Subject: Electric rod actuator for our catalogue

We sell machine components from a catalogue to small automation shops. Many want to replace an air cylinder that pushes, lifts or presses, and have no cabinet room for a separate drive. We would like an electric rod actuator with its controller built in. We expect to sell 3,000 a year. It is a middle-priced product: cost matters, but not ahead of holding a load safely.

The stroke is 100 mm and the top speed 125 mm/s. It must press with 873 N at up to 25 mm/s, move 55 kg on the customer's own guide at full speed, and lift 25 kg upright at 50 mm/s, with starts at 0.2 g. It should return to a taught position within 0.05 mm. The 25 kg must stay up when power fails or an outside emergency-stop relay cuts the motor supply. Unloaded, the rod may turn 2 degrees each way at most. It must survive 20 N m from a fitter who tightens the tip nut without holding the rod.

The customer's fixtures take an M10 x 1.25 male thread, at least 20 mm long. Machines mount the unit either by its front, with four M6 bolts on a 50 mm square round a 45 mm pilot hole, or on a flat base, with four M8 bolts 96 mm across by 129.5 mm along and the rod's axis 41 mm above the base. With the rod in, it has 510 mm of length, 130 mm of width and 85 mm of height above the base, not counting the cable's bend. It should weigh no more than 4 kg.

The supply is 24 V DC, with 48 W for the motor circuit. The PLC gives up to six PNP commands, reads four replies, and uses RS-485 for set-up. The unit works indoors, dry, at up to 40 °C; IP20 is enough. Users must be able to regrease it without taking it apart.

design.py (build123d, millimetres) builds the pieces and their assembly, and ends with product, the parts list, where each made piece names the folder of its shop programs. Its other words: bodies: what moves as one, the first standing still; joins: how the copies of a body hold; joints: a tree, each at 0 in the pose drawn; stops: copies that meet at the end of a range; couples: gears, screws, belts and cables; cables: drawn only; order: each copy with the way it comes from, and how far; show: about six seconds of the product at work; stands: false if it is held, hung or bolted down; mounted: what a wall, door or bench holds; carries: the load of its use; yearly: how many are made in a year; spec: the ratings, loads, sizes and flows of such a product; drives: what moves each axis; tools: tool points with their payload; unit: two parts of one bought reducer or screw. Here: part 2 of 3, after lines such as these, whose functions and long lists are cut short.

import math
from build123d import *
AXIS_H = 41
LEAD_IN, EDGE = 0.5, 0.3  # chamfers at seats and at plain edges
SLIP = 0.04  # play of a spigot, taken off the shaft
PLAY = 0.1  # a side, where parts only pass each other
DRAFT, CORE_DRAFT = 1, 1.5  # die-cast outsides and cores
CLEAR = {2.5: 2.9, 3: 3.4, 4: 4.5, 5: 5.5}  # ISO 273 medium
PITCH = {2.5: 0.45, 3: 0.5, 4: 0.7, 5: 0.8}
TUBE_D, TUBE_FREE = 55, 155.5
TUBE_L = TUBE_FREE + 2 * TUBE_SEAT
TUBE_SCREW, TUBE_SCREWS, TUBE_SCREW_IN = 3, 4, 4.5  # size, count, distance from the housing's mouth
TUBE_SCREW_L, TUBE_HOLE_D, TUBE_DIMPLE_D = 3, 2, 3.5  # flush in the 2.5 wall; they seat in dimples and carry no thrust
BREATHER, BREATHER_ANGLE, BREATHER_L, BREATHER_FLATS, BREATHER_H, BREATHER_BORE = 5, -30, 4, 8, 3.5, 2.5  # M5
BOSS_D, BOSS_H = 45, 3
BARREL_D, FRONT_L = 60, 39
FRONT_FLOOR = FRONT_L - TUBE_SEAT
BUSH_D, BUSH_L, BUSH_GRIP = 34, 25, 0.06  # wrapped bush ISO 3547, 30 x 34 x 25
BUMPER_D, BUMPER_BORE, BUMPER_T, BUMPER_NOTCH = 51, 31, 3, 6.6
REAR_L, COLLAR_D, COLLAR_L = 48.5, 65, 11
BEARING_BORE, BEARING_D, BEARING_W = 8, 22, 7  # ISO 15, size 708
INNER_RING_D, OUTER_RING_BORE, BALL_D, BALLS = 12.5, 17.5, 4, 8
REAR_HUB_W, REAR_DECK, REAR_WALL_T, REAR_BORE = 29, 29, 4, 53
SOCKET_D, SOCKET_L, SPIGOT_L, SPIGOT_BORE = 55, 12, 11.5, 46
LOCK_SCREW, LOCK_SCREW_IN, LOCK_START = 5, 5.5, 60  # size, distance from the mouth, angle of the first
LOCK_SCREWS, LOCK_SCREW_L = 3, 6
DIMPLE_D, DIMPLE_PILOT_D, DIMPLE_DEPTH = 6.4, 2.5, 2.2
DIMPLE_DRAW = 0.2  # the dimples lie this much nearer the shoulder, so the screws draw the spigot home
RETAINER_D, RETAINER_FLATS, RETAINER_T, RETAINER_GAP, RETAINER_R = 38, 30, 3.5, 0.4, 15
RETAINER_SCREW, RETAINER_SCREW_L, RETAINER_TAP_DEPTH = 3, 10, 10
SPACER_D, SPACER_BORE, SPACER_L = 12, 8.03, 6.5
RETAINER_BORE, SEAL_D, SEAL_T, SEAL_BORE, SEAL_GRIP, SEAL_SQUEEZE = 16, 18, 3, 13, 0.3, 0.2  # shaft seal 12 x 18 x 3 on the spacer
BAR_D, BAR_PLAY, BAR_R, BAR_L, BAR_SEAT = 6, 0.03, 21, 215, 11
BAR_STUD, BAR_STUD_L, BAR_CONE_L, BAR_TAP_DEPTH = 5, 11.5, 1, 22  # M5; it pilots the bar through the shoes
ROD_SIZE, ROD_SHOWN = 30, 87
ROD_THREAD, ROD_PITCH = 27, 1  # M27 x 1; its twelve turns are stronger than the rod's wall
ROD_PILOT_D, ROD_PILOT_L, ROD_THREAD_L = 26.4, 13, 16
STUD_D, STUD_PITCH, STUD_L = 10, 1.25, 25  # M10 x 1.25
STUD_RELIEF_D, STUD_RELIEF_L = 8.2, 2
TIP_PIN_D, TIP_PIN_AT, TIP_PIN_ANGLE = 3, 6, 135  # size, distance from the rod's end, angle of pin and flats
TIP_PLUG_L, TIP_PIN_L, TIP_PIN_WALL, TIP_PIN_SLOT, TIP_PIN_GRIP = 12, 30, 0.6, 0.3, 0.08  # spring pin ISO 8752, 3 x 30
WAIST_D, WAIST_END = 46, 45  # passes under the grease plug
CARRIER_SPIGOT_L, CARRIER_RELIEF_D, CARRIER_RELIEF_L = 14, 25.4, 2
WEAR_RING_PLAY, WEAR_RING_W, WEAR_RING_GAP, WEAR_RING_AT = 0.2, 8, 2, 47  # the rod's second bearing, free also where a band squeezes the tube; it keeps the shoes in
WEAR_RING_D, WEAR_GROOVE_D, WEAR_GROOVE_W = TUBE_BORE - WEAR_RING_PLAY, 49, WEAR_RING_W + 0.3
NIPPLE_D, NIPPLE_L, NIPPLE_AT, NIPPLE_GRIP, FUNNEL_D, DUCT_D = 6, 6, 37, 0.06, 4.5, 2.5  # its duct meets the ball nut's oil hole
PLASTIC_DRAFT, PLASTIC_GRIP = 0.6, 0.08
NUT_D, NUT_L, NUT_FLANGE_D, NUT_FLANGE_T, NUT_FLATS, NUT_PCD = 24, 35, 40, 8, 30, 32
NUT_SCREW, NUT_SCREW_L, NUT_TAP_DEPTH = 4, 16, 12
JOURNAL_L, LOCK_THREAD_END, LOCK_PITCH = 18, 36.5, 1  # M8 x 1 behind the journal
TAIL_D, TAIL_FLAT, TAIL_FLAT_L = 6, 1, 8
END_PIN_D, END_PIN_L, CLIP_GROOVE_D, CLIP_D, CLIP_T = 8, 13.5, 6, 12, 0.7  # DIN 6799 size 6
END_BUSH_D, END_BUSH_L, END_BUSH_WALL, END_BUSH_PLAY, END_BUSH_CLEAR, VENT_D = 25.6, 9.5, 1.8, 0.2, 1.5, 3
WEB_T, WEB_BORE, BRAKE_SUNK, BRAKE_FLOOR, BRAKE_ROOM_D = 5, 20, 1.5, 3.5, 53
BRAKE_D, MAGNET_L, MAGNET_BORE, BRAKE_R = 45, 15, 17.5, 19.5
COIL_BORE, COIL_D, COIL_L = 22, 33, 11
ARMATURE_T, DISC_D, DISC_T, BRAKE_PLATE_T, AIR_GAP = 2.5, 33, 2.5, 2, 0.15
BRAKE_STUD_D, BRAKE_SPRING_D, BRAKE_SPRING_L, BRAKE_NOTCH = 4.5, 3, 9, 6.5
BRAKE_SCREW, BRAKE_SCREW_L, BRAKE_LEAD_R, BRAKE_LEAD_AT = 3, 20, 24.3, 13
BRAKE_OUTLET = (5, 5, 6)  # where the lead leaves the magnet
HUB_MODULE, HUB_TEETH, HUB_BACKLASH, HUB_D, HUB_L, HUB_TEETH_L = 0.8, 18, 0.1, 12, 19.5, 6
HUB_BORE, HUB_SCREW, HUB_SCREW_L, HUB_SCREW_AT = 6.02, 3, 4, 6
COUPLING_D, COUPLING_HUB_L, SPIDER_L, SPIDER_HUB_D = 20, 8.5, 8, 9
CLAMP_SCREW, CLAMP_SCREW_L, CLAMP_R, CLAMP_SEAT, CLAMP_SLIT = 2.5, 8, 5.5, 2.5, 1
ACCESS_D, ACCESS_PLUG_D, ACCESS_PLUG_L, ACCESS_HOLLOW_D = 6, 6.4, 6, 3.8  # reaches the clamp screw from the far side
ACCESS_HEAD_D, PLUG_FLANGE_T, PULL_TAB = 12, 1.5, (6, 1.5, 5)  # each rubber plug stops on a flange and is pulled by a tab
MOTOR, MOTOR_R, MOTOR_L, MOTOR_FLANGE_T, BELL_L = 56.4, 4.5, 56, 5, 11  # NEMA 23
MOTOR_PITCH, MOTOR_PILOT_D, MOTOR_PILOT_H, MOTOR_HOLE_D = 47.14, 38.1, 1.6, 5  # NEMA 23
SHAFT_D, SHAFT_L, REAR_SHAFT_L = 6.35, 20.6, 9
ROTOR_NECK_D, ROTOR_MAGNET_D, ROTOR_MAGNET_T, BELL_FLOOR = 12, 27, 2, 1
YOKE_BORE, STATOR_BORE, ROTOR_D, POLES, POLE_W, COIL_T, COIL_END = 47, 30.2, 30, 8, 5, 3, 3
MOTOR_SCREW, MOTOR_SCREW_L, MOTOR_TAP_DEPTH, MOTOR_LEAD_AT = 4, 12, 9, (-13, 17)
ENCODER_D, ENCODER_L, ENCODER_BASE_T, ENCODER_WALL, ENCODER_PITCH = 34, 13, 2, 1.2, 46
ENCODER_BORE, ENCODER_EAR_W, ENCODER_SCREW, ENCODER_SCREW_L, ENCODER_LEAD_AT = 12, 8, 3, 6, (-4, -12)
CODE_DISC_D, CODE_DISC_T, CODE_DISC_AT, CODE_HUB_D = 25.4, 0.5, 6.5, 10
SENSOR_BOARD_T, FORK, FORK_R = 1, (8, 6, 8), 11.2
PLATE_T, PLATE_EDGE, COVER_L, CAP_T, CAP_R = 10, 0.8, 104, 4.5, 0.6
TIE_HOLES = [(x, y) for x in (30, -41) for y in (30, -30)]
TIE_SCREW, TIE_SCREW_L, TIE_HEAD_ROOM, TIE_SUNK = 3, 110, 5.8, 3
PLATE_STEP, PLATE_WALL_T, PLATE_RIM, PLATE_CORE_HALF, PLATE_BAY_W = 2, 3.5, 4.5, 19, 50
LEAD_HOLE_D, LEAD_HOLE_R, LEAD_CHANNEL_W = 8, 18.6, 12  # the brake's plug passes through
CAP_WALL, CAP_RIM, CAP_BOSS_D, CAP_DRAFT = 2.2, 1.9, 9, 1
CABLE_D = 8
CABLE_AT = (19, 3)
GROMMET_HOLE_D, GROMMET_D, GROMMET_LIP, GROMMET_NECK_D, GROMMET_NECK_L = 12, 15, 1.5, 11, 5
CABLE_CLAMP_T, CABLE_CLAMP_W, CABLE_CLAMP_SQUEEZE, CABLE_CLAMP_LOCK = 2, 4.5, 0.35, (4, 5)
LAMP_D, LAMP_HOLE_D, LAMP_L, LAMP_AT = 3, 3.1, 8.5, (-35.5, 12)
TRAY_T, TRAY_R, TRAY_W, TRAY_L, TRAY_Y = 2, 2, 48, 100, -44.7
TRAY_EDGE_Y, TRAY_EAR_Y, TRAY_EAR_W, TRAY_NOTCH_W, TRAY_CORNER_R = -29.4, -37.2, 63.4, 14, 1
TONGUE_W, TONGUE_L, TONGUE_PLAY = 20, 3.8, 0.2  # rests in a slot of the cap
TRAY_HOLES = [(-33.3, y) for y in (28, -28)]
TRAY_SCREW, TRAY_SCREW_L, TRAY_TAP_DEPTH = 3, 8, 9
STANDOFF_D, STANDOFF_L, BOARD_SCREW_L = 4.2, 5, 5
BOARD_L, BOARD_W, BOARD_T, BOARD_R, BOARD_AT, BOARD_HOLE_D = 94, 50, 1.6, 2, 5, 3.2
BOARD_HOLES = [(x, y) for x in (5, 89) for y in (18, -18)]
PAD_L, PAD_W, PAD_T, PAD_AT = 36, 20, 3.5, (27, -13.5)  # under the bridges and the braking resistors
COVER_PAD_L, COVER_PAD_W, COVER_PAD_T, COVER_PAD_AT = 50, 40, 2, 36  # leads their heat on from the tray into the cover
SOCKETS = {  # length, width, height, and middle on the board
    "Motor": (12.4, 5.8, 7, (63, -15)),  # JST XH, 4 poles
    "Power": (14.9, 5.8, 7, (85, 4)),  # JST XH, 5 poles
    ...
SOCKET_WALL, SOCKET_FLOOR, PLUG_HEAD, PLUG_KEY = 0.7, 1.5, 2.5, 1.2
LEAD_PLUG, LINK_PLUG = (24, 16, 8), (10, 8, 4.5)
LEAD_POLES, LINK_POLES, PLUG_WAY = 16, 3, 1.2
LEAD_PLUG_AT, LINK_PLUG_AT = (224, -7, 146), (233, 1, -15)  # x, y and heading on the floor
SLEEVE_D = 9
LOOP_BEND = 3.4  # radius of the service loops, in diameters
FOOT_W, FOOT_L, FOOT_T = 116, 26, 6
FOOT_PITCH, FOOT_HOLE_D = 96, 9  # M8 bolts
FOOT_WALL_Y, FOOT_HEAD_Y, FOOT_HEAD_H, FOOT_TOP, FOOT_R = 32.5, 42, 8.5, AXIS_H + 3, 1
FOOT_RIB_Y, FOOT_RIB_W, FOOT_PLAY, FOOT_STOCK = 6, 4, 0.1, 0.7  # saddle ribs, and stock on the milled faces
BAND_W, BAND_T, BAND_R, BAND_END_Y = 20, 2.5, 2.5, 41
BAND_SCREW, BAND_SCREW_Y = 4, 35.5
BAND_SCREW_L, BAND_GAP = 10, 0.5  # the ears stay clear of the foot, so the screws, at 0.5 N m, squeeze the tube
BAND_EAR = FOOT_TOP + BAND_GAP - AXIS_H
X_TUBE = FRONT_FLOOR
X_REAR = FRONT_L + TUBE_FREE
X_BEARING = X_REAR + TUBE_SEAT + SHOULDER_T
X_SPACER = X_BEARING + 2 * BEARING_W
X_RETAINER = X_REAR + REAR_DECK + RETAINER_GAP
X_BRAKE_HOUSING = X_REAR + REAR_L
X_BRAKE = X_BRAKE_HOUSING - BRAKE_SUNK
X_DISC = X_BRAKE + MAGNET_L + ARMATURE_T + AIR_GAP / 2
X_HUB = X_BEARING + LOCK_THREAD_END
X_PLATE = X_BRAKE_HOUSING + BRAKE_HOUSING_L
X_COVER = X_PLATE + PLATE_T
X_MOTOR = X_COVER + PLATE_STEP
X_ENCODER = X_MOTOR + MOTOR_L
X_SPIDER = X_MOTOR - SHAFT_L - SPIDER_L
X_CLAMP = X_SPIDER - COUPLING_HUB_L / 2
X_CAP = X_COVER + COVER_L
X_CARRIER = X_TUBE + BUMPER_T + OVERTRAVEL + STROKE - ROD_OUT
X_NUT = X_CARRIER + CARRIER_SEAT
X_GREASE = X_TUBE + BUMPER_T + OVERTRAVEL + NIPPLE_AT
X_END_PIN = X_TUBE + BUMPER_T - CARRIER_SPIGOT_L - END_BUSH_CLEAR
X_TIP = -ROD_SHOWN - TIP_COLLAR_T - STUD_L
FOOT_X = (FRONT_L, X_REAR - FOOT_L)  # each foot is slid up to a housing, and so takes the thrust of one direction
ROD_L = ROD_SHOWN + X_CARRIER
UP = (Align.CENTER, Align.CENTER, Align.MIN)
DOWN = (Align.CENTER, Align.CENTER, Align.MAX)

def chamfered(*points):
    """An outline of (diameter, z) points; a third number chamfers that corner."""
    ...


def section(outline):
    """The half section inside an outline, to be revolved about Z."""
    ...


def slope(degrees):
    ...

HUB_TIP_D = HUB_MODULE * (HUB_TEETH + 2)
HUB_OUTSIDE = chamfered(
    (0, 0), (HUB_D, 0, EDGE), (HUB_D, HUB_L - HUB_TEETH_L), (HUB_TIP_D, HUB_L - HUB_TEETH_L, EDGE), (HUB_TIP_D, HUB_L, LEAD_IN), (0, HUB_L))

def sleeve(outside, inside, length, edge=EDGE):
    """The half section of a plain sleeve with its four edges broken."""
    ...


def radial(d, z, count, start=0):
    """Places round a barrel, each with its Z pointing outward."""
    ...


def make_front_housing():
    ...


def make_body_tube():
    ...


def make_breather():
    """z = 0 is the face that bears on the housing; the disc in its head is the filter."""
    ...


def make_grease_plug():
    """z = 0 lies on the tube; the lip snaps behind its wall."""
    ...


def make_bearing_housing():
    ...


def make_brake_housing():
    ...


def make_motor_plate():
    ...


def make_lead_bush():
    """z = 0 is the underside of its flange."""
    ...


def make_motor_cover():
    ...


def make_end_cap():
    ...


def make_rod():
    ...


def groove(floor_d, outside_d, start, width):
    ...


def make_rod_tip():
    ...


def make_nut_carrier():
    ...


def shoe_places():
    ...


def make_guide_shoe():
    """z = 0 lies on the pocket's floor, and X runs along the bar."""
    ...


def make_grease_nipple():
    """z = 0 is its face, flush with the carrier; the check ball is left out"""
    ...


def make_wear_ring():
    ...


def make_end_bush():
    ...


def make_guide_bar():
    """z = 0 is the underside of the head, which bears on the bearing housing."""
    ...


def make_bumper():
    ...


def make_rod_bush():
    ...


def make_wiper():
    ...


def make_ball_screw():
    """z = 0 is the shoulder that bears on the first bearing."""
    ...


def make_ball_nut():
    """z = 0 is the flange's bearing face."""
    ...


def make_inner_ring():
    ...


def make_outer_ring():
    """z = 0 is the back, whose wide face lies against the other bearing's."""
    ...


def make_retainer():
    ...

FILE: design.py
def make_shaft_seal():
    """z = 0 is the open side, toward the bearings."""
    lip, case = SPACER_D - 2 * SEAL_SQUEEZE, SEAL_D + SEAL_GRIP
    with BuildPart() as seal:
        revolve(section([(case - 2 * EDGE, 0), (case, EDGE), (case, SEAL_T), (SEAL_BORE, SEAL_T), (lip, 2 * LEAD_IN), (lip, LEAD_IN), (SEAL_BORE, LEAD_IN),
                         (SEAL_BORE + 1, SEAL_T - 1), (RETAINER_BORE, SEAL_T - 1), (RETAINER_BORE, 0)]), Axis.Z)
    return seal.part


def make_spacer():
    with BuildPart() as spacer:
        Cylinder(SPACER_D / 2, SPACER_L, align=UP)
        Hole(SPACER_BORE / 2)
        chamfer(spacer.edges().filter_by(GeomType.CIRCLE), EDGE)
    return spacer.part


# ================================================================ brake and coupling
def spline_outline(play=0):
    """The hub's involute teeth, 20 degrees; play widens them for the friction disc."""
    pitch = HUB_MODULE * HUB_TEETH / 2
    base, root, tip = pitch * math.cos(math.radians(20)), pitch - 1.25 * HUB_MODULE + 2 * play, pitch + HUB_MODULE + 2 * play

    def flank(r, middle):
        roll = math.acos(min(base / r, 1))
        half = (math.pi * HUB_MODULE / 2 - HUB_BACKLASH + 2 * play) / (2 * pitch) + slope(20) - math.radians(20) - math.tan(roll) + roll
        return [(r * math.cos(middle + side * half), r * math.sin(middle + side * half)) for side in (-1, 1)]

    step = 2 * math.pi / HUB_TEETH
    with BuildSketch() as teeth:
        with BuildLine():
            for k in range(HUB_TEETH):
                rising, falling = zip(*(flank(r, k * step) for r in (root, base, (base + tip) / 2, tip)))
                for side in (rising, falling):
                    Line(side[0], side[1])
                    ThreePointArc(*side[1:])
                RadiusArc(rising[-1], falling[-1], -tip)
                Line(falling[0], flank(root, (k + 1) * step)[0])
        make_face()
    return teeth.sketch


def make_brake_hub():
    with BuildPart() as hub:
        extrude(spline_outline(), amount=HUB_L)
        revolve(section(HUB_OUTSIDE), Axis.Z, mode=Mode.INTERSECT)
        revolve(sleeve(2 * HUB_TIP_D, HUB_BORE, HUB_L), Axis.Z, mode=Mode.INTERSECT)
        with Locations(*radial(HUB_D, HUB_SCREW_AT, 1)):
            Hole(HUB_SCREW / 2, HUB_D / 2)
    return hub.part


def make_brake_magnet():
    with BuildPart() as magnet:
        revolve(sleeve(BRAKE_D - SLIP, MAGNET_BORE, MAGNET_L, LEAD_IN), Axis.Z)
        revolve(groove(COIL_BORE, COIL_D - 1, MAGNET_L - COIL_L, COIL_L), Axis.Z, mode=Mode.SUBTRACT)
        with Locations((-BRAKE_LEAD_R + 1, 0, BRAKE_LEAD_AT)):
            Box(*BRAKE_OUTLET, align=DOWN)
        with Locations((0, 0, MAGNET_L)):
            with PolarLocations(BRAKE_R, 3):
                Hole(CLEAR[BRAKE_SCREW] / 2)
            with PolarLocations(BRAKE_R, 4, 45):
                Hole(BRAKE_SPRING_D / 2 + PLAY, BRAKE_SPRING_L)
    return magnet.part


def make_brake_coil():
    with BuildPart() as coil:
        revolve(sleeve(COIL_D, COIL_BORE, COIL_L - LEAD_IN), Axis.Z)
    return coil.part


def make_brake_spring():
    with BuildPart() as spring:
        Cylinder(BRAKE_SPRING_D / 2, BRAKE_SPRING_L, align=UP)
        Hole(BRAKE_SPRING_D / 3)
    return spring.part


def brake_plate_outline(hole_d):
    with BuildSketch() as outline:
        Circle(BRAKE_D / 2 - LEAD_IN)
        Circle(hole_d / 2, mode=Mode.SUBTRACT)
        with PolarLocations(BRAKE_R + BRAKE_NOTCH / 2, 3):
            SlotCenterToCenter(BRAKE_NOTCH, BRAKE_NOTCH, mode=Mode.SUBTRACT)
    return outline.sketch


def make_brake_armature():
    """It covers both poles of the magnet."""
    with BuildPart() as armature:
        extrude(brake_plate_outline(MAGNET_BORE), amount=ARMATURE_T)
        with PolarLocations(BRAKE_R, 3, 60):
            Hole(BRAKE_STUD_D / 2 + PLAY / 2)
    return armature.part


def make_brake_plate():
    """The fixed plate with its three studs and their screw heads; z = 0 is the magnet's face."""
    under = ARMATURE_T + DISC_T + AIR_GAP
    with BuildPart() as plate:
        extrude(brake_plate_outline(WEB_BORE).moved(Pos(0, 0, under)), amount=BRAKE_PLATE_T)
        with PolarLocations(BRAKE_R, 3, 60):
            Cylinder(BRAKE_STUD_D / 2, under + 2 * BRAKE_PLATE_T, align=UP)
        fillet(plate.edges().group_by(Axis.Z)[-1], 1)
    return plate.part


def make_brake_disc():
    with BuildPart() as disc:
        Cylinder(DISC_D / 2, DISC_T, align=UP)
        extrude(spline_outline(HUB_BACKLASH), amount=DISC_T, mode=Mode.SUBTRACT)
    return disc.part


def jaws(count, start, angle):
    """Sectors of the coupling's face from its centre to the rim."""
    with BuildSketch() as sectors:
        with PolarLocations(0, count, start):
            Polygon((0, 0), (COUPLING_D, -COUPLING_D * slope(angle / 2)), (COUPLING_D, COUPLING_D * slope(angle / 2)), align=None)
        Circle(COUPLING_D / 2, mode=Mode.INTERSECT)
    return sectors.sketch


def coupling_hub(shaft_d):
    """z = 0 is the face from which the jaws stand."""
    with BuildPart() as hub:
        extrude(jaws(2, 0, 45), amount=SPIDER_L - LEAD_IN)
        Hole(SPIDER_HUB_D / 2 + PLAY)
        with Locations((0, 0, -COUPLING_HUB_L)):
            Cylinder(COUPLING_D / 2, COUPLING_HUB_L, align=UP)
            Box(CLAMP_SLIT, COUPLING_D, COUPLING_HUB_L, align=(Align.CENTER, Align.MIN, Align.MIN), mode=Mode.SUBTRACT)
        Hole(shaft_d / 2)
        with Locations(Pos(0, CLAMP_R, -COUPLING_HUB_L / 2) * Rot(0, 90, 0)):
            Cylinder(CLAMP_SCREW / 2, COUPLING_D, align=DOWN, mode=Mode.SUBTRACT)
            Cylinder(CLEAR[CLAMP_SCREW] / 2, COUPLING_D, align=UP, mode=Mode.SUBTRACT)
            with Locations((0, 0, CLAMP_SEAT)):
                Cylinder(HEAD[CLAMP_SCREW] / 2 + PLAY, COUPLING_D, align=UP, mode=Mode.SUBTRACT)
    return hub.part


def make_screw_hub():
    return coupling_hub(TAIL_D)


def make_motor_hub():
    return coupling_hub(SHAFT_D)


def make_spider():
    with BuildPart() as spider:
        extrude(jaws(4, 45, 45), amount=SPIDER_L)
        Cylinder(SPIDER_HUB_D / 2, SPIDER_L, align=UP)
        Hole(SPIDER_HUB_D / 4)
    return spider.part


def make_access_plug():
    """z = 0 is the underside of its flange."""
    with BuildPart() as plug:
        revolve(section(chamfered(
            (0, PLUG_FLANGE_T), (ACCESS_HEAD_D, PLUG_FLANGE_T, LEAD_IN), (ACCESS_HEAD_D, 0), (ACCESS_PLUG_D, 0), (ACCESS_PLUG_D, -ACCESS_PLUG_L, LEAD_IN),
            (ACCESS_HOLLOW_D, -ACCESS_PLUG_L), (ACCESS_HOLLOW_D, 0), (0, 0))), Axis.Z)
        Box(*PULL_TAB, align=UP)
    return plug.part


# ================================================================ motor and encoder
def motor_outline():
    """The frame, with its corners relieved for the four screws."""
    with BuildSketch() as outline:
        Rectangle(MOTOR, MOTOR)
        with GridLocations(MOTOR, MOTOR, 2, 2):
            RectangleRounded(2 * (MOTOR - MOTOR_PITCH), 2 * (MOTOR - MOTOR_PITCH), MOTOR_R, mode=Mode.SUBTRACT)
    return outline.sketch


def make_front_bell():
    with BuildPart() as bell:
        with BuildSketch():
            RectangleRounded(MOTOR, MOTOR, MOTOR_R)
            with GridLocations(MOTOR_PITCH, MOTOR_PITCH, 2, 2):
                Circle(MOTOR_HOLE_D / 2, mode=Mode.SUBTRACT)
        extrude(amount=MOTOR_FLANGE_T)
        extrude(motor_outline(), amount=BELL_L)
        Cylinder(MOTOR_PILOT_D / 2, MOTOR_PILOT_H, align=DOWN)
        chamfer(bell.edges().sort_by(Axis.Z)[0], EDGE)
        with Locations((0, 0, BELL_L)):
            Cylinder(YOKE_BORE / 2, BELL_L - BEARING_W, align=DOWN, mode=Mode.SUBTRACT)
            Cylinder(BEARING_D / 2, BELL_L, align=DOWN, mode=Mode.SUBTRACT)
            Hole(INNER_RING_D / 2)
    return bell.part


def make_rear_bell():
    """z = 0 is the motor's back."""
    with BuildPart() as bell:
        extrude(motor_outline(), amount=-BELL_L)
        with Locations((0, 0, -BELL_L)):
            Cylinder(YOKE_BORE / 2, COIL_END + LEAD_IN, align=UP, mode=Mode.SUBTRACT)
            Cylinder(BEARING_D / 2, BELL_L - BELL_FLOOR, align=UP, mode=Mode.SUBTRACT)
        Hole(INNER_RING_D / 2)
        with PolarLocations(ENCODER_PITCH / 2, 2, 90):
            Hole(ENCODER_SCREW / 2, ENCODER_SCREW_L)
    return bell.part


def make_stator():
    with BuildPart() as stator:
        with BuildSketch():
            add(motor_outline())
            Circle(YOKE_BORE / 2, mode=Mode.SUBTRACT)
            with PolarLocations(STATOR_BORE / 2, POLES):
                Rectangle(YOKE_BORE / 5, POLE_W, align=(Align.MIN, Align.CENTER))
                Rectangle(COIL_T, 2 * POLE_W)
            Circle(STATOR_BORE / 2, mode=Mode.SUBTRACT)
        extrude(amount=MOTOR_L - 2 * BELL_L)
    return stator.part


def make_stator_coil():
    """Wound on one pole; Z points out along the pole."""
    stack = MOTOR_L - 2 * BELL_L
    with BuildPart() as coil:
        with BuildSketch():
            RectangleRounded(stack + 2 * COIL_END, POLE_W + 2 * COIL_T, COIL_T)
            Rectangle(stack, POLE_W, mode=Mode.SUBTRACT)
        extrude(amount=2 * COIL_T)
    return coil.part


def make_rotor():
    """z = 0 is the motor's face; two cups on either side of the magnet."""
    end, back = MOTOR_L + REAR_SHAFT_L, MOTOR_L - BELL_FLOOR
    with BuildPart() as rotor:
        revolve(section(chamfered(
            (0, -SHAFT_L), (SHAFT_D, -SHAFT_L, LEAD_IN), (SHAFT_D, 0), (BEARING_BORE, 0), (BEARING_BORE, BEARING_W),
            (ROTOR_NECK_D, BEARING_W), (ROTOR_NECK_D, BELL_L), (ROTOR_D, BELL_L), (ROTOR_D, MOTOR_L - BELL_L), (ROTOR_NECK_D, MOTOR_L - BELL_L),
            (ROTOR_NECK_D, back - BEARING_W), (BEARING_BORE, back - BEARING_W), (BEARING_BORE, back),
            (SHAFT_D, back), (SHAFT_D, end, LEAD_IN), (0, end))), Axis.Z)
        revolve(groove(ROTOR_MAGNET_D, ROTOR_D, (MOTOR_L - ROTOR_MAGNET_T) / 2, ROTOR_MAGNET_T), Axis.Z, mode=Mode.SUBTRACT)
    return rotor.part


def make_motor_bearing():
    with BuildPart() as bearing:
        revolve(sleeve(BEARING_D, BEARING_BORE, BEARING_W), Axis.Z)
        for z in (0, BEARING_W - LEAD_IN):
            revolve(groove(INNER_RING_D, OUTER_RING_BORE, z, LEAD_IN), Axis.Z, mode=Mode.SUBTRACT)
    return bearing.part


def make_encoder_base():
    with BuildPart() as base:
        with BuildSketch():
            Circle(ENCODER_D / 2)
            SlotCenterToCenter(ENCODER_PITCH, ENCODER_EAR_W, rotation=90)
            Circle(ENCODER_BORE / 2, mode=Mode.SUBTRACT)
            with PolarLocations(ENCODER_PITCH / 2, 2, 90):
                Circle(CLEAR[ENCODER_SCREW] / 2, mode=Mode.SUBTRACT)
        extrude(amount=ENCODER_BASE_T)
    return base.part


def make_encoder_sensor():
    """The sensor's board with the light fork that reads the disc."""
    with BuildPart() as sensor:
        Cylinder(ENCODER_D / 2 - 2 * ENCODER_WALL, SENSOR_BOARD_T, align=UP)
        Hole(ENCODER_BORE / 2)
        with Locations((0, -FORK_R, 0)):
            Box(*FORK, align=UP)
        with Locations((0, 0, CODE_DISC_AT - ENCODER_BASE_T - CODE_DISC_T)):
            Cylinder(CODE_DISC_D / 2 + CODE_DISC_T, 3 * CODE_DISC_T, align=UP, mode=Mode.SUBTRACT)
    return sensor.part


def make_encoder_disc():
    with BuildPart() as disc:
        with Locations((0, 0, CODE_DISC_AT)):
            Cylinder(CODE_DISC_D / 2, CODE_DISC_T, align=UP)
        with Locations((0, 0, ENCODER_BASE_T)):
            Cylinder(CODE_HUB_D / 2, REAR_SHAFT_L - ENCODER_BASE_T, align=UP)
        Hole(SHAFT_D / 2)
    return disc.part


def make_encoder_cap():
    with BuildPart() as cap:
        Cylinder(ENCODER_D / 2, ENCODER_L - ENCODER_BASE_T, align=UP)
        chamfer(cap.edges().sort_by(Axis.Z)[-1], LEAD_IN)
        Cylinder(ENCODER_D / 2 - ENCODER_WALL, ENCODER_L - ENCODER_BASE_T - ENCODER_WALL, align=UP, mode=Mode.SUBTRACT)
    return cap.part


# ================================================================ controller and leads
def tray_flange():
    """The leg that is screwed to the motor plate, from the bend on."""
    root = TRAY_Y + TRAY_R + TRAY_T
    with BuildSketch() as flange:
        with Locations((root, 0)):
            Rectangle(TRAY_EDGE_Y - root, TRAY_W, align=(Align.MIN, Align.CENTER))
        with Locations((TRAY_EAR_Y, 0)):
            Rectangle(TRAY_EDGE_Y - TRAY_EAR_Y, TRAY_EAR_W, align=(Align.MIN, Align.CENTER))
            Rectangle(TRAY_W, TRAY_NOTCH_W, align=(Align.MIN, Align.CENTER), mode=Mode.SUBTRACT)
        fillet(flange.vertices().filter_by(lambda v: v.X > TRAY_EAR_Y - 1), TRAY_CORNER_R)
        with Locations(*TRAY_HOLES):
            Circle(CLEAR[TRAY_SCREW] / 2, mode=Mode.SUBTRACT)
    return flange.sketch


def tray_web():
    """The leg that carries the board; x runs from the motor plate."""
    root = TRAY_R + TRAY_T
    with BuildSketch() as web:
        with Locations((root, 0)):
            Rectangle(TRAY_L - root, TRAY_W, align=(Align.MIN, Align.CENTER))
            Rectangle(TRAY_L + TONGUE_L - root, TONGUE_W, align=(Align.MIN, Align.CENTER))
        fillet(web.vertices().filter_by(lambda v: v.X > TRAY_L - 1), TRAY_CORNER_R)
        with Locations(*[(BOARD_AT + x, y) for x, y in BOARD_HOLES]):
            Circle(STANDOFF_D / 2, mode=Mode.SUBTRACT)
    return web.sketch


def make_board_tray():
    """z = 0 lies on the motor plate."""
    outer = TRAY_R + TRAY_T
    with BuildPart() as tray:
        with BuildSketch(Plane.XZ), Locations((TRAY_Y + outer, outer)):  # the bend
            Circle(outer)
            Circle(TRAY_R, mode=Mode.SUBTRACT)
            Rectangle(outer, outer, align=(Align.MAX, Align.MAX), mode=Mode.INTERSECT)
        extrude(amount=TRAY_W / 2, both=True)
        extrude(tray_flange(), amount=TRAY_T)
        with BuildSketch(Plane((TRAY_Y, 0, 0), x_dir=(0, 0, 1), z_dir=(1, 0, 0))):
            add(tray_web())
        extrude(amount=TRAY_T)
    return tray.part


def make_controller_board():
    with BuildPart() as board:
        with BuildSketch():
            RectangleRounded(BOARD_L, BOARD_W, BOARD_R, align=(Align.MIN, Align.CENTER))
            with Locations(*BOARD_HOLES):
                Circle(BOARD_HOLE_D / 2, mode=Mode.SUBTRACT)
        extrude(amount=BOARD_T)
    return board.part


def gap_pad(length, width, thickness):
    with BuildPart() as pad:
        with BuildSketch():
            RectangleRounded(length, width, TRAY_CORNER_R)
        extrude(amount=thickness)
    return pad.part


def make_thermal_pad():
    return gap_pad(PAD_L, PAD_W, PAD_T)


def make_cover_pad():
    return gap_pad(COVER_PAD_L, COVER_PAD_W, COVER_PAD_T)


def plug_outline(name, grip=0):
    """What enters a socket: the housing and its off-centre key."""
    length, width = SOCKETS[name][:2]
    with BuildSketch(Plane.XY.offset(SOCKET_FLOOR)) as outline:
        Rectangle(width - 2 * SOCKET_WALL + grip, length - 2 * SOCKET_WALL + grip)
        with Locations((-width / 2, length / 5)):
            Rectangle(width / 2, PLUG_KEY, align=(Align.MIN, Align.CENTER))
    return outline.sketch


def make_socket(name):
    length, width, height, _ = SOCKETS[name]
    with BuildPart() as socket:
        Box(width, length, height, align=UP)
        extrude(plug_outline(name), amount=height, mode=Mode.SUBTRACT)
    return socket.part


def make_plug(name):
    length, width, height, _ = SOCKETS[name]
    with BuildPart() as plug:
        extrude(plug_outline(name, PLASTIC_GRIP), amount=height - SOCKET_FLOOR)
        with Locations((0, 0, height)):
            Box(width - SOCKET_WALL, length, PLUG_HEAD, align=UP)
    return plug.part


def free_plug(length, width, height, poles):
    """A plug that lies on the floor; its wires enter at x = 0."""
    with BuildPart() as plug:
        Box(length, width, height, align=(Align.MIN, Align.CENTER, Align.MIN))
        chamfer(plug.edges().filter_by(Axis.X).group_by(Axis.Z)[-1], height / 8)
        rows = 2 if poles > 4 else 1
        with Locations(Pos(length, 0, height / 2) * Rot(0, 90, 0)), GridLocations(height / 3, width / (poles / rows + 1), rows, poles // rows):
            Box(PLUG_WAY, PLUG_WAY, length / 2, align=DOWN, mode=Mode.SUBTRACT)
    return plug.part


def make_lead_plug():
    return free_plug(*LEAD_PLUG, LEAD_POLES)


def make_link_plug():
    return free_plug(*LINK_PLUG, LINK_POLES)


def make_grommet():
    """z = 0 is the cap's outer face; the neck inside takes the cable clamp."""
    inner = -CAP_WALL - GROMMET_LIP
    with BuildPart() as grommet:
        revolve(section(chamfered(
            (CABLE_D, GROMMET_LIP), (GROMMET_D, GROMMET_LIP, 1), (GROMMET_D, 0), (GROMMET_HOLE_D, 0), (GROMMET_HOLE_D, -CAP_WALL),
            (GROMMET_D - 1, -CAP_WALL), (GROMMET_NECK_D, inner), (GROMMET_NECK_D, inner - GROMMET_NECK_L), (CABLE_D, inner - GROMMET_NECK_L))), Axis.Z)
    return grommet.part


def make_cable_clamp():
    with BuildPart() as clamp:
        with BuildSketch():
            Circle(GROMMET_NECK_D / 2 + CABLE_CLAMP_T)
            with Locations((GROMMET_NECK_D / 2, 0)):
                RectangleRounded(*CABLE_CLAMP_LOCK, LEAD_IN, align=(Align.MIN, Align.CENTER))
            Circle(GROMMET_NECK_D / 2 - CABLE_CLAMP_SQUEEZE, mode=Mode.SUBTRACT)
        extrude(amount=-CABLE_CLAMP_W)
    return clamp.part


def make_light_pipe():
    with BuildPart() as pipe:
        Cylinder(LAMP_D / 2, LAMP_L, align=DOWN)
        Cone(LAMP_D / 2 + LEAD_IN, LAMP_D / 2, LEAD_IN, align=UP)
    return pipe.part


# ================================================================ feet and bands
def foot_casting():
    """Sole, two walls with heads for the band's screws, and two saddle ribs. Y = 0 is the floor."""
    wall, under, top = TUBE_D / 2 + FOOT_PLAY, FOOT_TOP - FOOT_HEAD_H, FOOT_TOP + FOOT_STOCK
    half = [(FOOT_W / 2, -FOOT_STOCK), (FOOT_W / 2, FOOT_T), (FOOT_WALL_Y, FOOT_T), (FOOT_WALL_Y, under), (FOOT_HEAD_Y, under),
            (FOOT_HEAD_Y, top), (wall, top), (wall, FOOT_T)]
    saddle = AXIS_H - math.sqrt((TUBE_D / 2) ** 2 - (FOOT_RIB_Y + FOOT_RIB_W / 2) ** 2)
    with BuildPart() as casting:
        with BuildSketch(Plane.XY.offset(FOOT_L)) as profile:
            Polygon(*half, *[(-x, y) for x, y in half[::-1]], align=None)
            with GridLocations(2 * FOOT_RIB_Y, 0, 2, 1):
                Rectangle(FOOT_RIB_W, saddle + FOOT_STOCK, align=(Align.CENTER, Align.MIN))
            fillet(profile.vertices(), FOOT_R)
        extrude(amount=-FOOT_L, taper=DRAFT)
    return casting.part


def make_foot():
    with BuildPart() as foot:
        add(foot_casting())
        Box(FOOT_W + 1, FOOT_TOP, FOOT_L, align=(Align.CENTER, Align.MIN, Align.MIN), mode=Mode.INTERSECT)
        with Locations((0, AXIS_H, FOOT_L)):
            Hole((TUBE_D - SLIP) / 2)
        with Locations(Pos(0, FOOT_T + 1, FOOT_L / 2) * Rot(-90, 0, 0)), GridLocations(FOOT_PITCH, 0, 2, 1):
            Hole(FOOT_HOLE_D / 2, FOOT_T + 1)
        with Locations(Pos(0, FOOT_TOP, FOOT_L / 2) * Rot(-90, 0, 0)), GridLocations(2 * BAND_SCREW_Y, 0, 2, 1):
            Hole(BAND_SCREW / 2, FOOT_HEAD_H)
    return foot.part


def band_face(lift):
    """One face of the band, from ear to ear; lift = 0 lies on the tube."""
    hoop, bend = (TUBE_D - SLIP) / 2, BAND_R + BAND_T
    rise = math.asin((BAND_EAR + bend) / (hoop + bend))
    foot = (hoop + bend) * math.cos(rise)
    touch = ((hoop + lift) * math.cos(rise), (hoop + lift) * math.sin(rise))
    with BuildLine() as face:
        for side in (1, -1):
            Line((side * BAND_END_Y, BAND_EAR + lift), (side * foot, BAND_EAR + lift))
            RadiusArc((side * foot, BAND_EAR + lift), (side * touch[0], touch[1]), side * (bend - lift))
        ThreePointArc(touch, (0, hoop + lift), (-touch[0], touch[1]))
    return face.line


def make_band():
    with BuildPart() as band:
        with BuildSketch():
            with BuildLine():
                add(band_face(0))
                add(band_face(BAND_T))
                for side in (1, -1):
                    Line((side * BAND_END_Y, BAND_EAR), (side * BAND_END_Y, BAND_EAR + BAND_T))
            make_face()
        extrude(amount=BAND_W / 2, both=True)
        with Locations(Pos(0, BAND_EAR + BAND_T, 0) * Rot(-90, 0, 0)), GridLocations(2 * BAND_SCREW_Y, 0, 2, 1):
            Hole(CLEAR[BAND_SCREW] / 2, BAND_T)
    return band.part


# ================================================================ standard parts
KEY = {2.5: 2, 3: 2.5, 4: 3}  # ISO 4762 sockets
HEAD = {2.5: 4.5, 3: 5.5, 4: 7}
SET_KEY = {3: 1.5, 4: 2, 5: 2.5}  # ISO 4026 sockets
POINT = 0.12  # a screw's end is chamfered by this share of its diameter
PAN_D, PAN_H, PAN_RECESS = 5.6, 2.4, (3, 0.7, 1.4)  # ISO 7045 M3
BUTTON_D, BUTTON_H, BUTTON_RIM, BUTTON_TOP_D, BUTTON_KEY = 7.6, 2.2, 0.35, 3.1, 2.5  # ISO 7380 M4


def shank(d, length):
    return section(chamfered((0, 0), (d, 0), (d, -length, POINT * d), (0, -length)))


def hexagon(flats, z=0):
    with BuildSketch(Plane.XY.offset(z)) as outline:
        RegularPolygon(flats / 2, 6, major_radius=False)
    return outline.sketch

def make_cap_screw(d, length):
    with BuildPart() as screw:
        Cylinder(HEAD[d] / 2, d, align=UP)
        chamfer(screw.edges().sort_by(Axis.Z)[-1], d / 10)
        revolve(shank(d, length), Axis.Z)
        extrude(hexagon(KEY[d], d), amount=-0.55 * d, mode=Mode.SUBTRACT)
    return screw.part


def make_set_screw(d, length):
    with BuildPart() as screw:
        revolve(shank(d, length), Axis.Z)
        extrude(hexagon(SET_KEY[d]), amount=-0.39 * length, mode=Mode.SUBTRACT)
    return screw.part


def make_pan_screw(length):
    with BuildPart() as screw:
        Cylinder(PAN_D / 2, PAN_H, align=UP)
        fillet(screw.edges().sort_by(Axis.Z)[-1], PAN_H / 2)
        revolve(shank(3, length), Axis.Z)
        with Locations((0, 0, PAN_H)), PolarLocations(0, 2, 0, 180):
            Box(*PAN_RECESS, align=DOWN, mode=Mode.SUBTRACT)
    return screw.part


def make_band_screw():
    with BuildPart() as screw:
        with BuildSketch(Plane.XZ):
            with BuildLine():
                Polyline((BUTTON_TOP_D / 2, BUTTON_H), (0, BUTTON_H), (0, 0), (BUTTON_D / 2, 0), (BUTTON_D / 2, BUTTON_RIM))
                RadiusArc((BUTTON_D / 2, BUTTON_RIM), (BUTTON_TOP_D / 2, BUTTON_H), -BAND_SCREW)
            make_face()
        revolve(axis=Axis.Z)
        revolve(shank(BAND_SCREW, BAND_SCREW_L), Axis.Z)
        extrude(hexagon(BUTTON_KEY, BUTTON_H), amount=-0.6 * BUTTON_H, mode=Mode.SUBTRACT)
    return screw.part


def make_nut(d, flats, height):
    with BuildPart() as nut:
        extrude(hexagon(flats), amount=height)
        corner = flats / math.cos(math.radians(30))
        rise = (corner - flats) / 2 * slope(30)
        revolve(section([(d, 0), (flats, 0), (corner + 1, rise + EDGE), (corner + 1, height - rise - EDGE), (flats, height), (d, height)]), Axis.Z, mode=Mode.INTERSECT)
    return nut.part


def make_tip_pin():
    with BuildPart() as pin:
        revolve(section(chamfered((0, 0), (TIP_PIN_D + TIP_PIN_GRIP, 0, EDGE), (TIP_PIN_D + TIP_PIN_GRIP, -TIP_PIN_L, EDGE), (0, -TIP_PIN_L))), Axis.Z)
        Hole(TIP_PIN_D / 2 - TIP_PIN_WALL)
        Box(TIP_PIN_D, TIP_PIN_SLOT, TIP_PIN_L, align=(Align.MIN, Align.CENTER, Align.MAX), mode=Mode.SUBTRACT)
    return pin.part


def make_e_clip():
    with BuildPart() as clip:
        with BuildSketch():
            Circle(CLIP_D / 2)
            Circle(CLIP_GROOVE_D / 2, mode=Mode.SUBTRACT)
            Rectangle(CLIP_D, 0.87 * CLIP_GROOVE_D, align=(Align.MIN, Align.CENTER), mode=Mode.SUBTRACT)
        extrude(amount=CLIP_T)
    return clip.part


def make_standoff():
    with BuildPart() as standoff:
        Cylinder(STANDOFF_D / 2, STANDOFF_L, align=UP)
        Hole(TRAY_SCREW / 2)
    return standoff.part


# ================================================================ places
def at(x, y=0, z=0, turn=0):
    """A place beside the axis, with Z along +x."""
    return Plane((x, y, AXIS_H + z), x_dir=(0, 1, 0), z_dir=(1, 0, 0)).location * Rot(0, 0, turn)


def ring(x, radius, count, start=0):
    return [at(x, turn=start + 360 * k / count) * Pos(radius, 0, 0) for k in range(count)]


def on_board(x=0, y=0, z=0):
    """A place on the controller board, whose parts face the motor; z = 0 is its underside."""
    return Plane((X_MOTOR + BOARD_AT, TRAY_Y + STANDOFF_L, AXIS_H), x_dir=(1, 0, 0), z_dir=(0, 1, 0)).location * Pos(x, y, z)


def socket_place(name):
    _, width, height, (x, y) = SOCKETS[name]
    if name == "Brake":
        return on_board(x + height / 2, y, BOARD_T + width / 2) * Rot(0, -90, 0) * Rot(0, 0, 180)
    return on_board(x, y, BOARD_T)


def seated(barrel_d, dimple_d, d, length):
    """The diameter on which the heads of set screws lie when their points sit in their dimples."""
    return barrel_d - SLIP - (dimple_d - d) + 2 * (length - POINT * d)


def on_floor(x, y, heading):
    return Pos(x, y, 0) * Rot(0, 0, heading)


FLIP = Rot(180, 0, 0)
SCREW_HUB = at(X_SPIDER)
MOTOR_HUB = at(X_SPIDER + SPIDER_L, turn=90) * FLIP
CLAMP_PLACE = Pos(CLAMP_SEAT, CLAMP_R, -COUPLING_HUB_L / 2) * Rot(0, 90, 0)
LOCK_TOP_D = seated(SOCKET_D, DIMPLE_D - 2 * DIMPLE_DRAW, LOCK_SCREW, LOCK_SCREW_L)
TUBE_TOP_D = seated(TUBE_D, TUBE_DIMPLE_D, TUBE_SCREW, TUBE_SCREW_L)
ROD_END = at(-ROD_SHOWN, turn=TIP_PIN_ANGLE)
BAND_PLACES = [(x + FOOT_L / 2, y) for x in FOOT_X for y in (-BAND_SCREW_Y, BAND_SCREW_Y)]
BACK_TO_BACK = (at(X_BEARING + BEARING_W) * FLIP, at(X_BEARING + BEARING_W))
LOCKNUT = (BEARING_BORE, 13, 6.8)  # hexagon as ISO 8673
TIP_NUT = (STUD_D, 17, 6)  # JIS B 1181, class 3

if __name__ == "__main__":
    foot, band, guide_bar, guide_shoe, bumper = make_foot(), make_band(), make_guide_bar(), make_guide_shoe(), make_bumper()
    inner_ring, outer_ring, motor_bearing = make_inner_ring(), make_outer_ring(), make_motor_bearing()
    stator_coil, brake_spring, standoff = make_stator_coil(), make_brake_spring(), make_standoff()
    tube_screw, lock_screw = make_set_screw(TUBE_SCREW, TUBE_SCREW_L), make_set_screw(LOCK_SCREW, LOCK_SCREW_L)
    nut_screw, retainer_screw = make_cap_screw(NUT_SCREW, NUT_SCREW_L), make_cap_screw(RETAINER_SCREW, RETAINER_SCREW_L)
    brake_screw, clamp_screw = make_cap_screw(BRAKE_SCREW, BRAKE_SCREW_L), make_cap_screw(CLAMP_SCREW, CLAMP_SCREW_L)
    motor_screw, tray_screw = make_cap_screw(MOTOR_SCREW, MOTOR_SCREW_L), make_cap_screw(TRAY_SCREW, TRAY_SCREW_L)
    band_screw, tie_screw = make_band_screw(), make_pan_screw(TIE_SCREW_L)
    board_screw, encoder_screw = make_pan_screw(BOARD_SCREW_L), make_pan_screw(ENCODER_SCREW_L)
    assembly = Compound(children=[
        at(0) * make_front_housing(),  # Front housing-1
        at(-BOSS_H) * make_wiper(),  # Wiper-1
        at(FRONT_FLOOR - BUSH_L) * make_rod_bush(),  # Rod bush-1
        at(X_TUBE) * make_body_tube(),  # Body tube-1
        *[at(x) * p * tube_screw for x in (FRONT_L - TUBE_SCREW_IN, X_REAR + TUBE_SCREW_IN) for p in radial(TUBE_TOP_D, 0, TUBE_SCREWS)],  # Tube screw
        at(FRONT_L - TUBE_SCREW_IN) * radial(BARREL_D, 0, 1, BREATHER_ANGLE)[0] * Rot(0, 0, 30) * make_breather(),  # Breather-1
        at(X_GREASE) * radial(TUBE_D - SLIP, 0, 1)[0] * make_grease_plug(),  # Grease plug-1
        *[p * guide_bar for p in ring(X_REAR + REAR_DECK, BAR_R, 2, 90)],  # Guide bar
        *[at(x) * bumper for x in (X_TUBE, X_TUBE + TUBE_L - BUMPER_T)],  # Bumper
        at(X_REAR) * make_bearing_housing(),  # Bearing housing-1
        *[p * outer_ring for p in BACK_TO_BACK],  # Bearing outer ring
        *[p * inner_ring for p in BACK_TO_BACK],  # Bearing inner ring
        at(X_RETAINER) * make_retainer(),  # Retainer-1
        at(X_RETAINER + RETAINER_T - SEAL_T) * make_shaft_seal(),  # Shaft seal-1
        *[p * retainer_screw for p in ring(X_RETAINER + RETAINER_T, RETAINER_R, 4, 45)],  # Retainer screw
        at(X_BEARING) * make_ball_screw(),  # Ball screw-1
        at(X_SPACER) * make_spacer(),  # Spacer-1
        at(X_SPACER + SPACER_L) * make_nut(*LOCKNUT),  # Locknut-1
        at(X_END_PIN - END_BUSH_L) * make_end_bush(),  # End bush-1
        at(X_END_PIN - END_BUSH_L - END_BUSH_PLAY - CLIP_T) * make_e_clip(),  # E-clip-1
        at(X_NUT) * make_ball_nut(),  # Ball nut-1
        at(X_CARRIER) * make_nut_carrier(),  # Nut carrier-1
        *[at(X_CARRIER) * p * guide_shoe for p in shoe_places()],  # Guide shoe
        at(X_CARRIER) * radial(WAIST_D, NIPPLE_AT, 1)[0] * make_grease_nipple(),  # Grease nipple-1
        *[p * nut_screw for p in ring(X_NUT + NUT_FLANGE_T, NUT_PCD / 2, 4, 45)],  # Carrier screw
        at(X_CARRIER + WEAR_RING_AT + (WEAR_GROOVE_W - WEAR_RING_W) / 2) * make_wear_ring(),  # Wear ring-1
        ROD_END * make_rod(),  # Rod-1
        ROD_END * make_rod_tip(),  # Rod tip-1
        ROD_END * radial(TIP_PIN_L, TIP_PIN_AT, 1)[0] * make_tip_pin(),  # Tip pin-1
        at(X_TIP + STUD_L) * FLIP * make_nut(*TIP_NUT),  # Tip nut-1
        at(X_HUB) * make_brake_hub(),  # Brake hub-1
        at(X_HUB) * radial(TAIL_D - 2 * TAIL_FLAT + 2 * HUB_SCREW_L, HUB_SCREW_AT, 1)[0] * make_set_screw(HUB_SCREW, HUB_SCREW_L),  # Hub screw-1
        at(X_BRAKE_HOUSING) * make_brake_housing(),  # Brake housing-1
        *[at(x - LOCK_SCREW_IN) * p * lock_screw for x in (X_BRAKE_HOUSING, X_PLATE) for p in radial(LOCK_TOP_D, 0, LOCK_SCREWS, LOCK_START)],  # Lock screw
        at(X_BRAKE) * make_brake_magnet(),  # Brake magnet-1
        at(X_BRAKE + MAGNET_L - COIL_L) * make_brake_coil(),  # Brake coil-1
        *[p * brake_spring for p in ring(X_BRAKE + MAGNET_L - BRAKE_SPRING_L, BRAKE_R, 4, 45)],  # Brake spring
        at(X_BRAKE + MAGNET_L) * make_brake_armature(),  # Brake armature-1
        at(X_DISC) * make_brake_disc(),  # Brake disc-1
        at(X_BRAKE + MAGNET_L) * make_brake_plate(),  # Brake plate-1
        *[p * brake_screw for p in ring(X_BRAKE + MAGNET_L, BRAKE_R, 3)],  # Brake screw
        SCREW_HUB * make_screw_hub(),  # Screw hub-1
        at(X_SPIDER) * make_spider(),  # Spider-1
        MOTOR_HUB * make_motor_hub(),  # Motor hub-1
        *[p * CLAMP_PLACE * clamp_screw for p in (SCREW_HUB, MOTOR_HUB)],  # Clamp screw
        at(X_CLAMP, COLLAR_D / 2, CLAMP_R) * Rot(0, 90, 0) * make_access_plug(),  # Access plug-1
        at(X_PLATE) * make_motor_plate(),  # Motor plate-1
        at(X_PLATE + PLATE_WALL_T, -LEAD_HOLE_R) * make_lead_bush(),  # Lead bush-1
        at(X_MOTOR) * make_front_bell(),  # Motor front bell-1
        at(X_MOTOR + BELL_L) * make_stator(),  # Motor stator-1
        *[at(X_MOTOR) * p * stator_coil for p in radial(STATOR_BORE + COIL_T, MOTOR_L / 2, POLES)],  # Motor coil
        at(X_ENCODER) * make_rear_bell(),  # Motor rear bell-1
        *[at(x) * motor_bearing for x in (X_MOTOR, X_ENCODER - BEARING_W - BELL_FLOOR)],  # Motor bearing
        at(X_MOTOR) * make_rotor(),  # Motor rotor-1
        *[p * motor_screw for p in ring(X_MOTOR + MOTOR_FLANGE_T, MOTOR_PITCH / math.sqrt(2), 4, 45)],  # Motor screw
        at(X_ENCODER) * make_encoder_base(),  # Encoder base-1
        at(X_ENCODER + ENCODER_BASE_T) * make_encoder_sensor(),  # Encoder sensor-1
        at(X_ENCODER) * make_encoder_disc(),  # Encoder disc-1
        at(X_ENCODER + ENCODER_BASE_T) * make_encoder_cap(),  # Encoder cap-1
        *[p * encoder_screw for p in ring(X_ENCODER + ENCODER_BASE_T, ENCODER_PITCH / 2, 2, 90)],  # Encoder screw
        at(X_MOTOR) * make_board_tray(),  # Board tray-1
        *[at(X_MOTOR + TRAY_T, y, z) * tray_screw for y, z in TRAY_HOLES],  # Tray screw
        *[on_board(x, y, -STANDOFF_L) * standoff for x, y in BOARD_HOLES],  # Standoff
        on_board(*PAD_AT, TRAY_T - STANDOFF_L) * make_thermal_pad(),  # Thermal pad-1
        on_board(COVER_PAD_AT, 0, -STANDOFF_L - COVER_PAD_T) * make_cover_pad(),  # Cover pad-1
        on_board() * make_controller_board(),  # Controller board-1
        *[on_board(x, y, BOARD_T) * board_screw for x, y in BOARD_HOLES],  # Board screw
        socket_place("Motor") * make_socket("Motor"),  # Motor socket-1
        socket_place("Motor") * make_plug("Motor"),  # Motor plug-1
        socket_place("Power") * make_socket("Power"),  # Power socket-1
        socket_place("Power") * make_plug("Power"),  # Power plug-1
        socket_place("Signal") * make_socket("Signal"),  # Signal socket-1
        socket_place("Signal") * make_plug("Signal"),  # Signal plug-1
        socket_place("Encoder") * make_socket("Encoder"),  # Encoder socket-1
        socket_place("Encoder") * make_plug("Encoder"),  # Encoder plug-1
        socket_place("Brake") * make_socket("Brake"),  # Brake socket-1
        socket_place("Brake") * make_plug("Brake"),  # Brake plug-1
        at(X_COVER) * make_motor_cover(),  # Motor cover-1
        at(X_CAP) * make_end_cap(),  # End cap-1
        *[at(X_CAP + CAP_T - TIE_SUNK, y, z) * tie_screw for y, z in TIE_HOLES],  # Tie screw
        at(X_CAP + CAP_T, *CABLE_AT) * make_grommet(),  # Grommet-1
        at(X_CAP + CAP_T - CAP_WALL - GROMMET_LIP - LEAD_IN, *CABLE_AT, turn=90) * make_cable_clamp(),  # Cable clamp-1
        at(X_CAP + CAP_T, *LAMP_AT) * make_light_pipe(),  # Light pipe-1
        on_floor(*LEAD_PLUG_AT) * make_lead_plug(),  # Lead plug-1
        on_floor(*LINK_PLUG_AT) * make_link_plug(),  # Link plug-1
        *[at(x, 0, -AXIS_H) * foot for x in FOOT_X],  # Foot
        *[at(x + FOOT_L / 2) * band for x in FOOT_X],  # Band
        *[Pos(x, y, FOOT_TOP + BAND_GAP + BAND_T) * band_screw for x, y in BAND_PLACES],  # Band screw
    ])


# ================================================================ the product
def copies(name, count=1, first=1):
    return [f"{name}-{k}" for k in range(first, first + count)]


def made(name, material, finish, **more):
    return {name: {"folder": name.lower().replace(" ", "_"), "material": material, "finish": finish, **more}}


def unit(bought, *parts):
    """The parts of one bought unit: name, material, finish, grams and, if it has any, threads."""
    return {name: {"bought": bought, "material": material, "finish": finish, "grams": grams, **({"threads": threads} if threads else {})}
            for name, material, finish, grams, *threads in parts}


def thread(male, d, pitch, start, end):
    return {"male": male, "d": d, "pitch": pitch, "from": list(start), "to": list(end)}


def locked(tapped, *sets):
    return [[screw, tapped, "glue"] for screws in sets for screw in screws]


def point(place, *local):
    return list((place * Pos(*local)).position)


def lead(d, finish, *way):
    return {"d": d, "finish": finish, "through": [["frame", list(p), list(heading)] for p, heading in way]}


def plug_top(name):
    return point(socket_place(name), 0, 0, SOCKETS[name][2] + PLUG_HEAD)


def service_loop(d, finish, name, side):
    """A bundle from the cable's end to its plug, with slack enough to draw the cap back and reach the plugs."""
    bend, z = LOOP_BEND * d, CABLE_Z + side * CABLE_D / 4
    x = X_GROMMET_END - bend
    return lead(d, finish, ((X_GROMMET_END, CABLE_Y, z), FRONT), ((x, CABLE_Y, z + side * bend), (0, 0, side)),
                ((x, CABLE_Y - bend, z + 2 * side * bend), NEAR), ((x, CABLE_Y - 2 * bend, z + side * bend), (0, 0, -side)), (plug_top(name), NEAR))


def put(*names, way, travel, **more):
    return {"put": [n for name in names for n in ([name] if isinstance(name, str) else name)], "from": list(way), "travel": travel, **more}


def inward(name, count, start, first=1, travel=15):
    """One step for each radial screw or pin."""
    angles = [math.radians(start + 360 * k / count) for k in range(count)]
    return [put(copy, way=(0, math.cos(a), math.sin(a)), travel=travel) for copy, a in zip(copies(name, count, first), angles)]


FRONT, REAR, NEAR, FAR, ABOVE, BELOW = (-1, 0, 0), (1, 0, 0), (0, -1, 0), (0, 1, 0), (0, 0, 1), (0, 0, -1)
CAST_GREY, COVER_GREY = "#686664 paint", "#a0958f anodised aluminium"
CLAMP_THREAD = thread(False, CLAMP_SCREW, PITCH[CLAMP_SCREW], (-CLAMP_SLIT / 2, CLAMP_R, -COUPLING_HUB_L / 2), (-CLAMP_SCREW_L, CLAMP_R, -COUPLING_HUB_L / 2))
MOTOR_PARTS = ["Motor front bell-1", "Motor stator-1", "Motor rear bell-1", "Motor rotor-1", *copies("Motor coil", POLES), *copies("Motor bearing", 2)]
BRAKE_PARTS = ["Brake magnet-1", "Brake coil-1", "Brake armature-1", "Brake disc-1", "Brake plate-1", *copies("Brake spring", 4)]
ENCODER_PARTS = ["Encoder base-1", "Encoder sensor-1", "Encoder disc-1", "Encoder cap-1"]
X_GROMMET_END = X_CAP + CAP_T - CAP_WALL - GROMMET_LIP - GROMMET_NECK_L
CABLE_Y, CABLE_Z = CABLE_AT[0], AXIS_H + CABLE_AT[1]
SLEEVE_END, SLEEVE_START = (251, -21, SLEEVE_D / 2), (274, -7, SLEEVE_D / 2)
LEAD_BEND, LEAD_Y = 5, -32.5  # the brake's lead turns under the motor and runs on beside it
PUSH, SPEED = 873, 125  # newtons, mm a second

product = {
    "name": "Electric rod actuator with built-in controller",
    "yearly": 3000,
    "pieces": {
        **made("Front housing", "aluminium A380", CAST_GREY, threads=[
            thread(False, BAR_STUD, PITCH[BAR_STUD], (0, y, FRONT_FLOOR - BAR_SEAT), (0, y, FRONT_FLOOR - BAR_TAP_DEPTH)) for y in (BAR_R, -BAR_R)]),
        **made("Bearing housing", "aluminium A380", CAST_GREY),
        **made("Brake housing", "aluminium A380", CAST_GREY),
        **made("Motor plate", "aluminium A380", CAST_GREY),
        **made("Body tube", "stainless steel 304", "chrome"),
        **made("Rod", "stainless steel 304", "chrome", threads=[
            thread(False, ROD_THREAD, ROD_PITCH, (0, 0, ROD_L), (0, 0, ROD_L - ROD_THREAD_L))]),
        **made("Rod tip", "stainless steel 303", "stainless steel", threads=[
            thread(True, STUD_D, STUD_PITCH, (0, 0, X_TIP + ROD_SHOWN), (0, 0, X_TIP + ROD_SHOWN + STUD_L - STUD_RELIEF_L))]),
        **made("Nut carrier", "aluminium 6061-T6", "anodised aluminium", threads=[
            thread(True, ROD_THREAD, ROD_PITCH, (0, 0, -CARRIER_SPIGOT_L), (0, 0, -CARRIER_RELIEF_L))]),
        **made("Wear ring", "acetal (POM)", "white plastic", flexible=True),
        **made("End bush", "acetal (POM)", "white plastic"),
        **made("Guide shoe", "acetal (POM)", "white plastic"),
        **made("Guide bar", "bolt steel 23MnB4", "steel", threads=[
            thread(True, BAR_STUD, PITCH[BAR_STUD], (0, 0, -BAR_L), (0, 0, BAR_STUD_L - PITCH[BAR_STUD] - BAR_L))]),
        **made("Bumper", "rubber NBR", "black rubber"),
        **made("Retainer", "free-cutting steel 11SMnPb30", "blackened steel"),
        **made("Spacer", "free-cutting steel 11SMnPb30", "blackened steel"),
        **made("Brake hub", "steel C45", "blackened steel"),
        **made("Motor cover", "aluminium 6063-T6", COVER_GREY),
        **made("End cap", "PC-ABS V0", "#686664 plastic"),
        **made("Board tray", "aluminium 5052-H32", "aluminium"),
        **made("Controller board", "FR4", "green plastic"),
        **made("Foot", "aluminium A380", "aluminium"),
        **made("Band", "structural steel S355", "zinc steel"),
        **unit("rolled ball screw set 12 x 4, C10, flanged nut with oil hole, machined ends",
               ("Ball screw", "steel C45", "steel", 160, thread(True, BEARING_BORE, LOCK_PITCH, (0, 0, JOURNAL_L), (0, 0, LOCK_THREAD_END))),
               ("Ball nut", "case-hardening steel 16MnCr5", "steel", 120)),
        # The pair is ground as a set: with both rings clamped face to face it has its preload of 30 N, and takes thrust both ways.
        **unit("sealed angular contact ball bearing 708A-2RZ DB P5, 8 x 22 x 7, matched back-to-back pair, light preload",
               ("Bearing outer ring", "bearing steel 100Cr6", "steel", 9), ("Bearing inner ring", "bearing steel 100Cr6", "steel", 3)),
        **unit("hexagon bearing locknut M8 x 1, face ground square",
               ("Locknut", "steel C45", "blackened steel", 5, thread(False, BEARING_BORE, LOCK_PITCH, (0, 0, 0), (0, 0, LOCKNUT[2])))),
        **unit("rotary shaft seal 12 x 18 x 3, NBR on a steel ring", ("Shaft seal", "rubber NBR", "black rubber", 0.9)),
        **unit("flush drive-in grease nipple 6 mm, funnel as DIN 3405", ("Grease nipple", "free-cutting steel 11SMnPb30", "zinc steel", 1)),
        **unit("snap-in blanking plug 7 mm with flange and pull tab", ("Grease plug", "rubber NBR", "black rubber", 0.3)),
        **unit("breather M5 with sintered bronze filter",
               ("Breather", "brass C360", "brass", 1.8, thread(True, BREATHER, PITCH[BREATHER], (0, 0, 0), (0, 0, -BREATHER_L)))),
        **unit("PTFE-lined plain bush 30 x 34 x 25", ("Rod bush", "bronze", "bronze", 38)),
        **unit("rod wiper seal 30 x 37 x 4, NBR on a steel case", ("Wiper", "rubber NBR", "black rubber", 2)),
        **unit("spring-applied brake 24 V 3.6 W, 0.5 N m",
               ("Brake magnet", "mild steel S235", "zinc steel", 110), ("Brake coil", "copper", "copper", 28),
               ("Brake spring", "spring steel", "steel", 0.2), ("Brake armature", "mild steel S235", "zinc steel", 21),
               ("Brake disc", "phenolic laminate", "#4a352a plastic", 4), ("Brake plate", "mild steel S235", "zinc steel", 21)),
        **unit("jaw coupling clamp hub 20 mm, bore 6", ("Screw hub", "aluminium 6061-T6", "aluminium", 7, CLAMP_THREAD)),
        **unit("jaw coupling clamp hub 20 mm, bore 6.35", ("Motor hub", "aluminium 6061-T6", "aluminium", 7, CLAMP_THREAD)),
        **unit("jaw coupling spider 20 mm, 98 Shore A, 5 N m", ("Spider", "TPU", "red plastic", 2)),
        **unit("hollow blanking plug 6 mm with flange and pull tab", ("Access plug", "rubber NBR", "black rubber", 0.4)),
        **unit("split cable bush 8 mm with flange", ("Lead bush", "rubber EPDM", "black rubber", 0.3)),
        **unit("hybrid stepper motor NEMA 23, 24 V drive, 2 A, 1.6 ohm, 4 mH, 1.2 N m, double shaft",
               ("Motor front bell", "aluminium A380", "aluminium", 58), ("Motor stator", "electrical steel M400-50A", "black paint", 325),
               ("Motor coil", "copper", "copper", 9), ("Motor bearing", "bearing steel 100Cr6", "steel", 12),
               ("Motor rotor", "electrical steel M400-50A", "steel", 190),
               ("Motor rear bell", "aluminium A380", "aluminium", 55,
                *[thread(False, ENCODER_SCREW, PITCH[ENCODER_SCREW], (0, y, 0), (0, y, -ENCODER_SCREW_L)) for y in (ENCODER_PITCH / 2, -ENCODER_PITCH / 2)])),
        **unit("optical kit encoder 5 V, 200 lines, 800 counts",
               ("Encoder base", "PC", "black plastic", 3), ("Encoder sensor", "FR4", "green plastic", 3),
               ("Encoder disc", "aluminium 6061-T6", "aluminium", 2), ("Encoder cap", "PC", "black plastic", 3)),
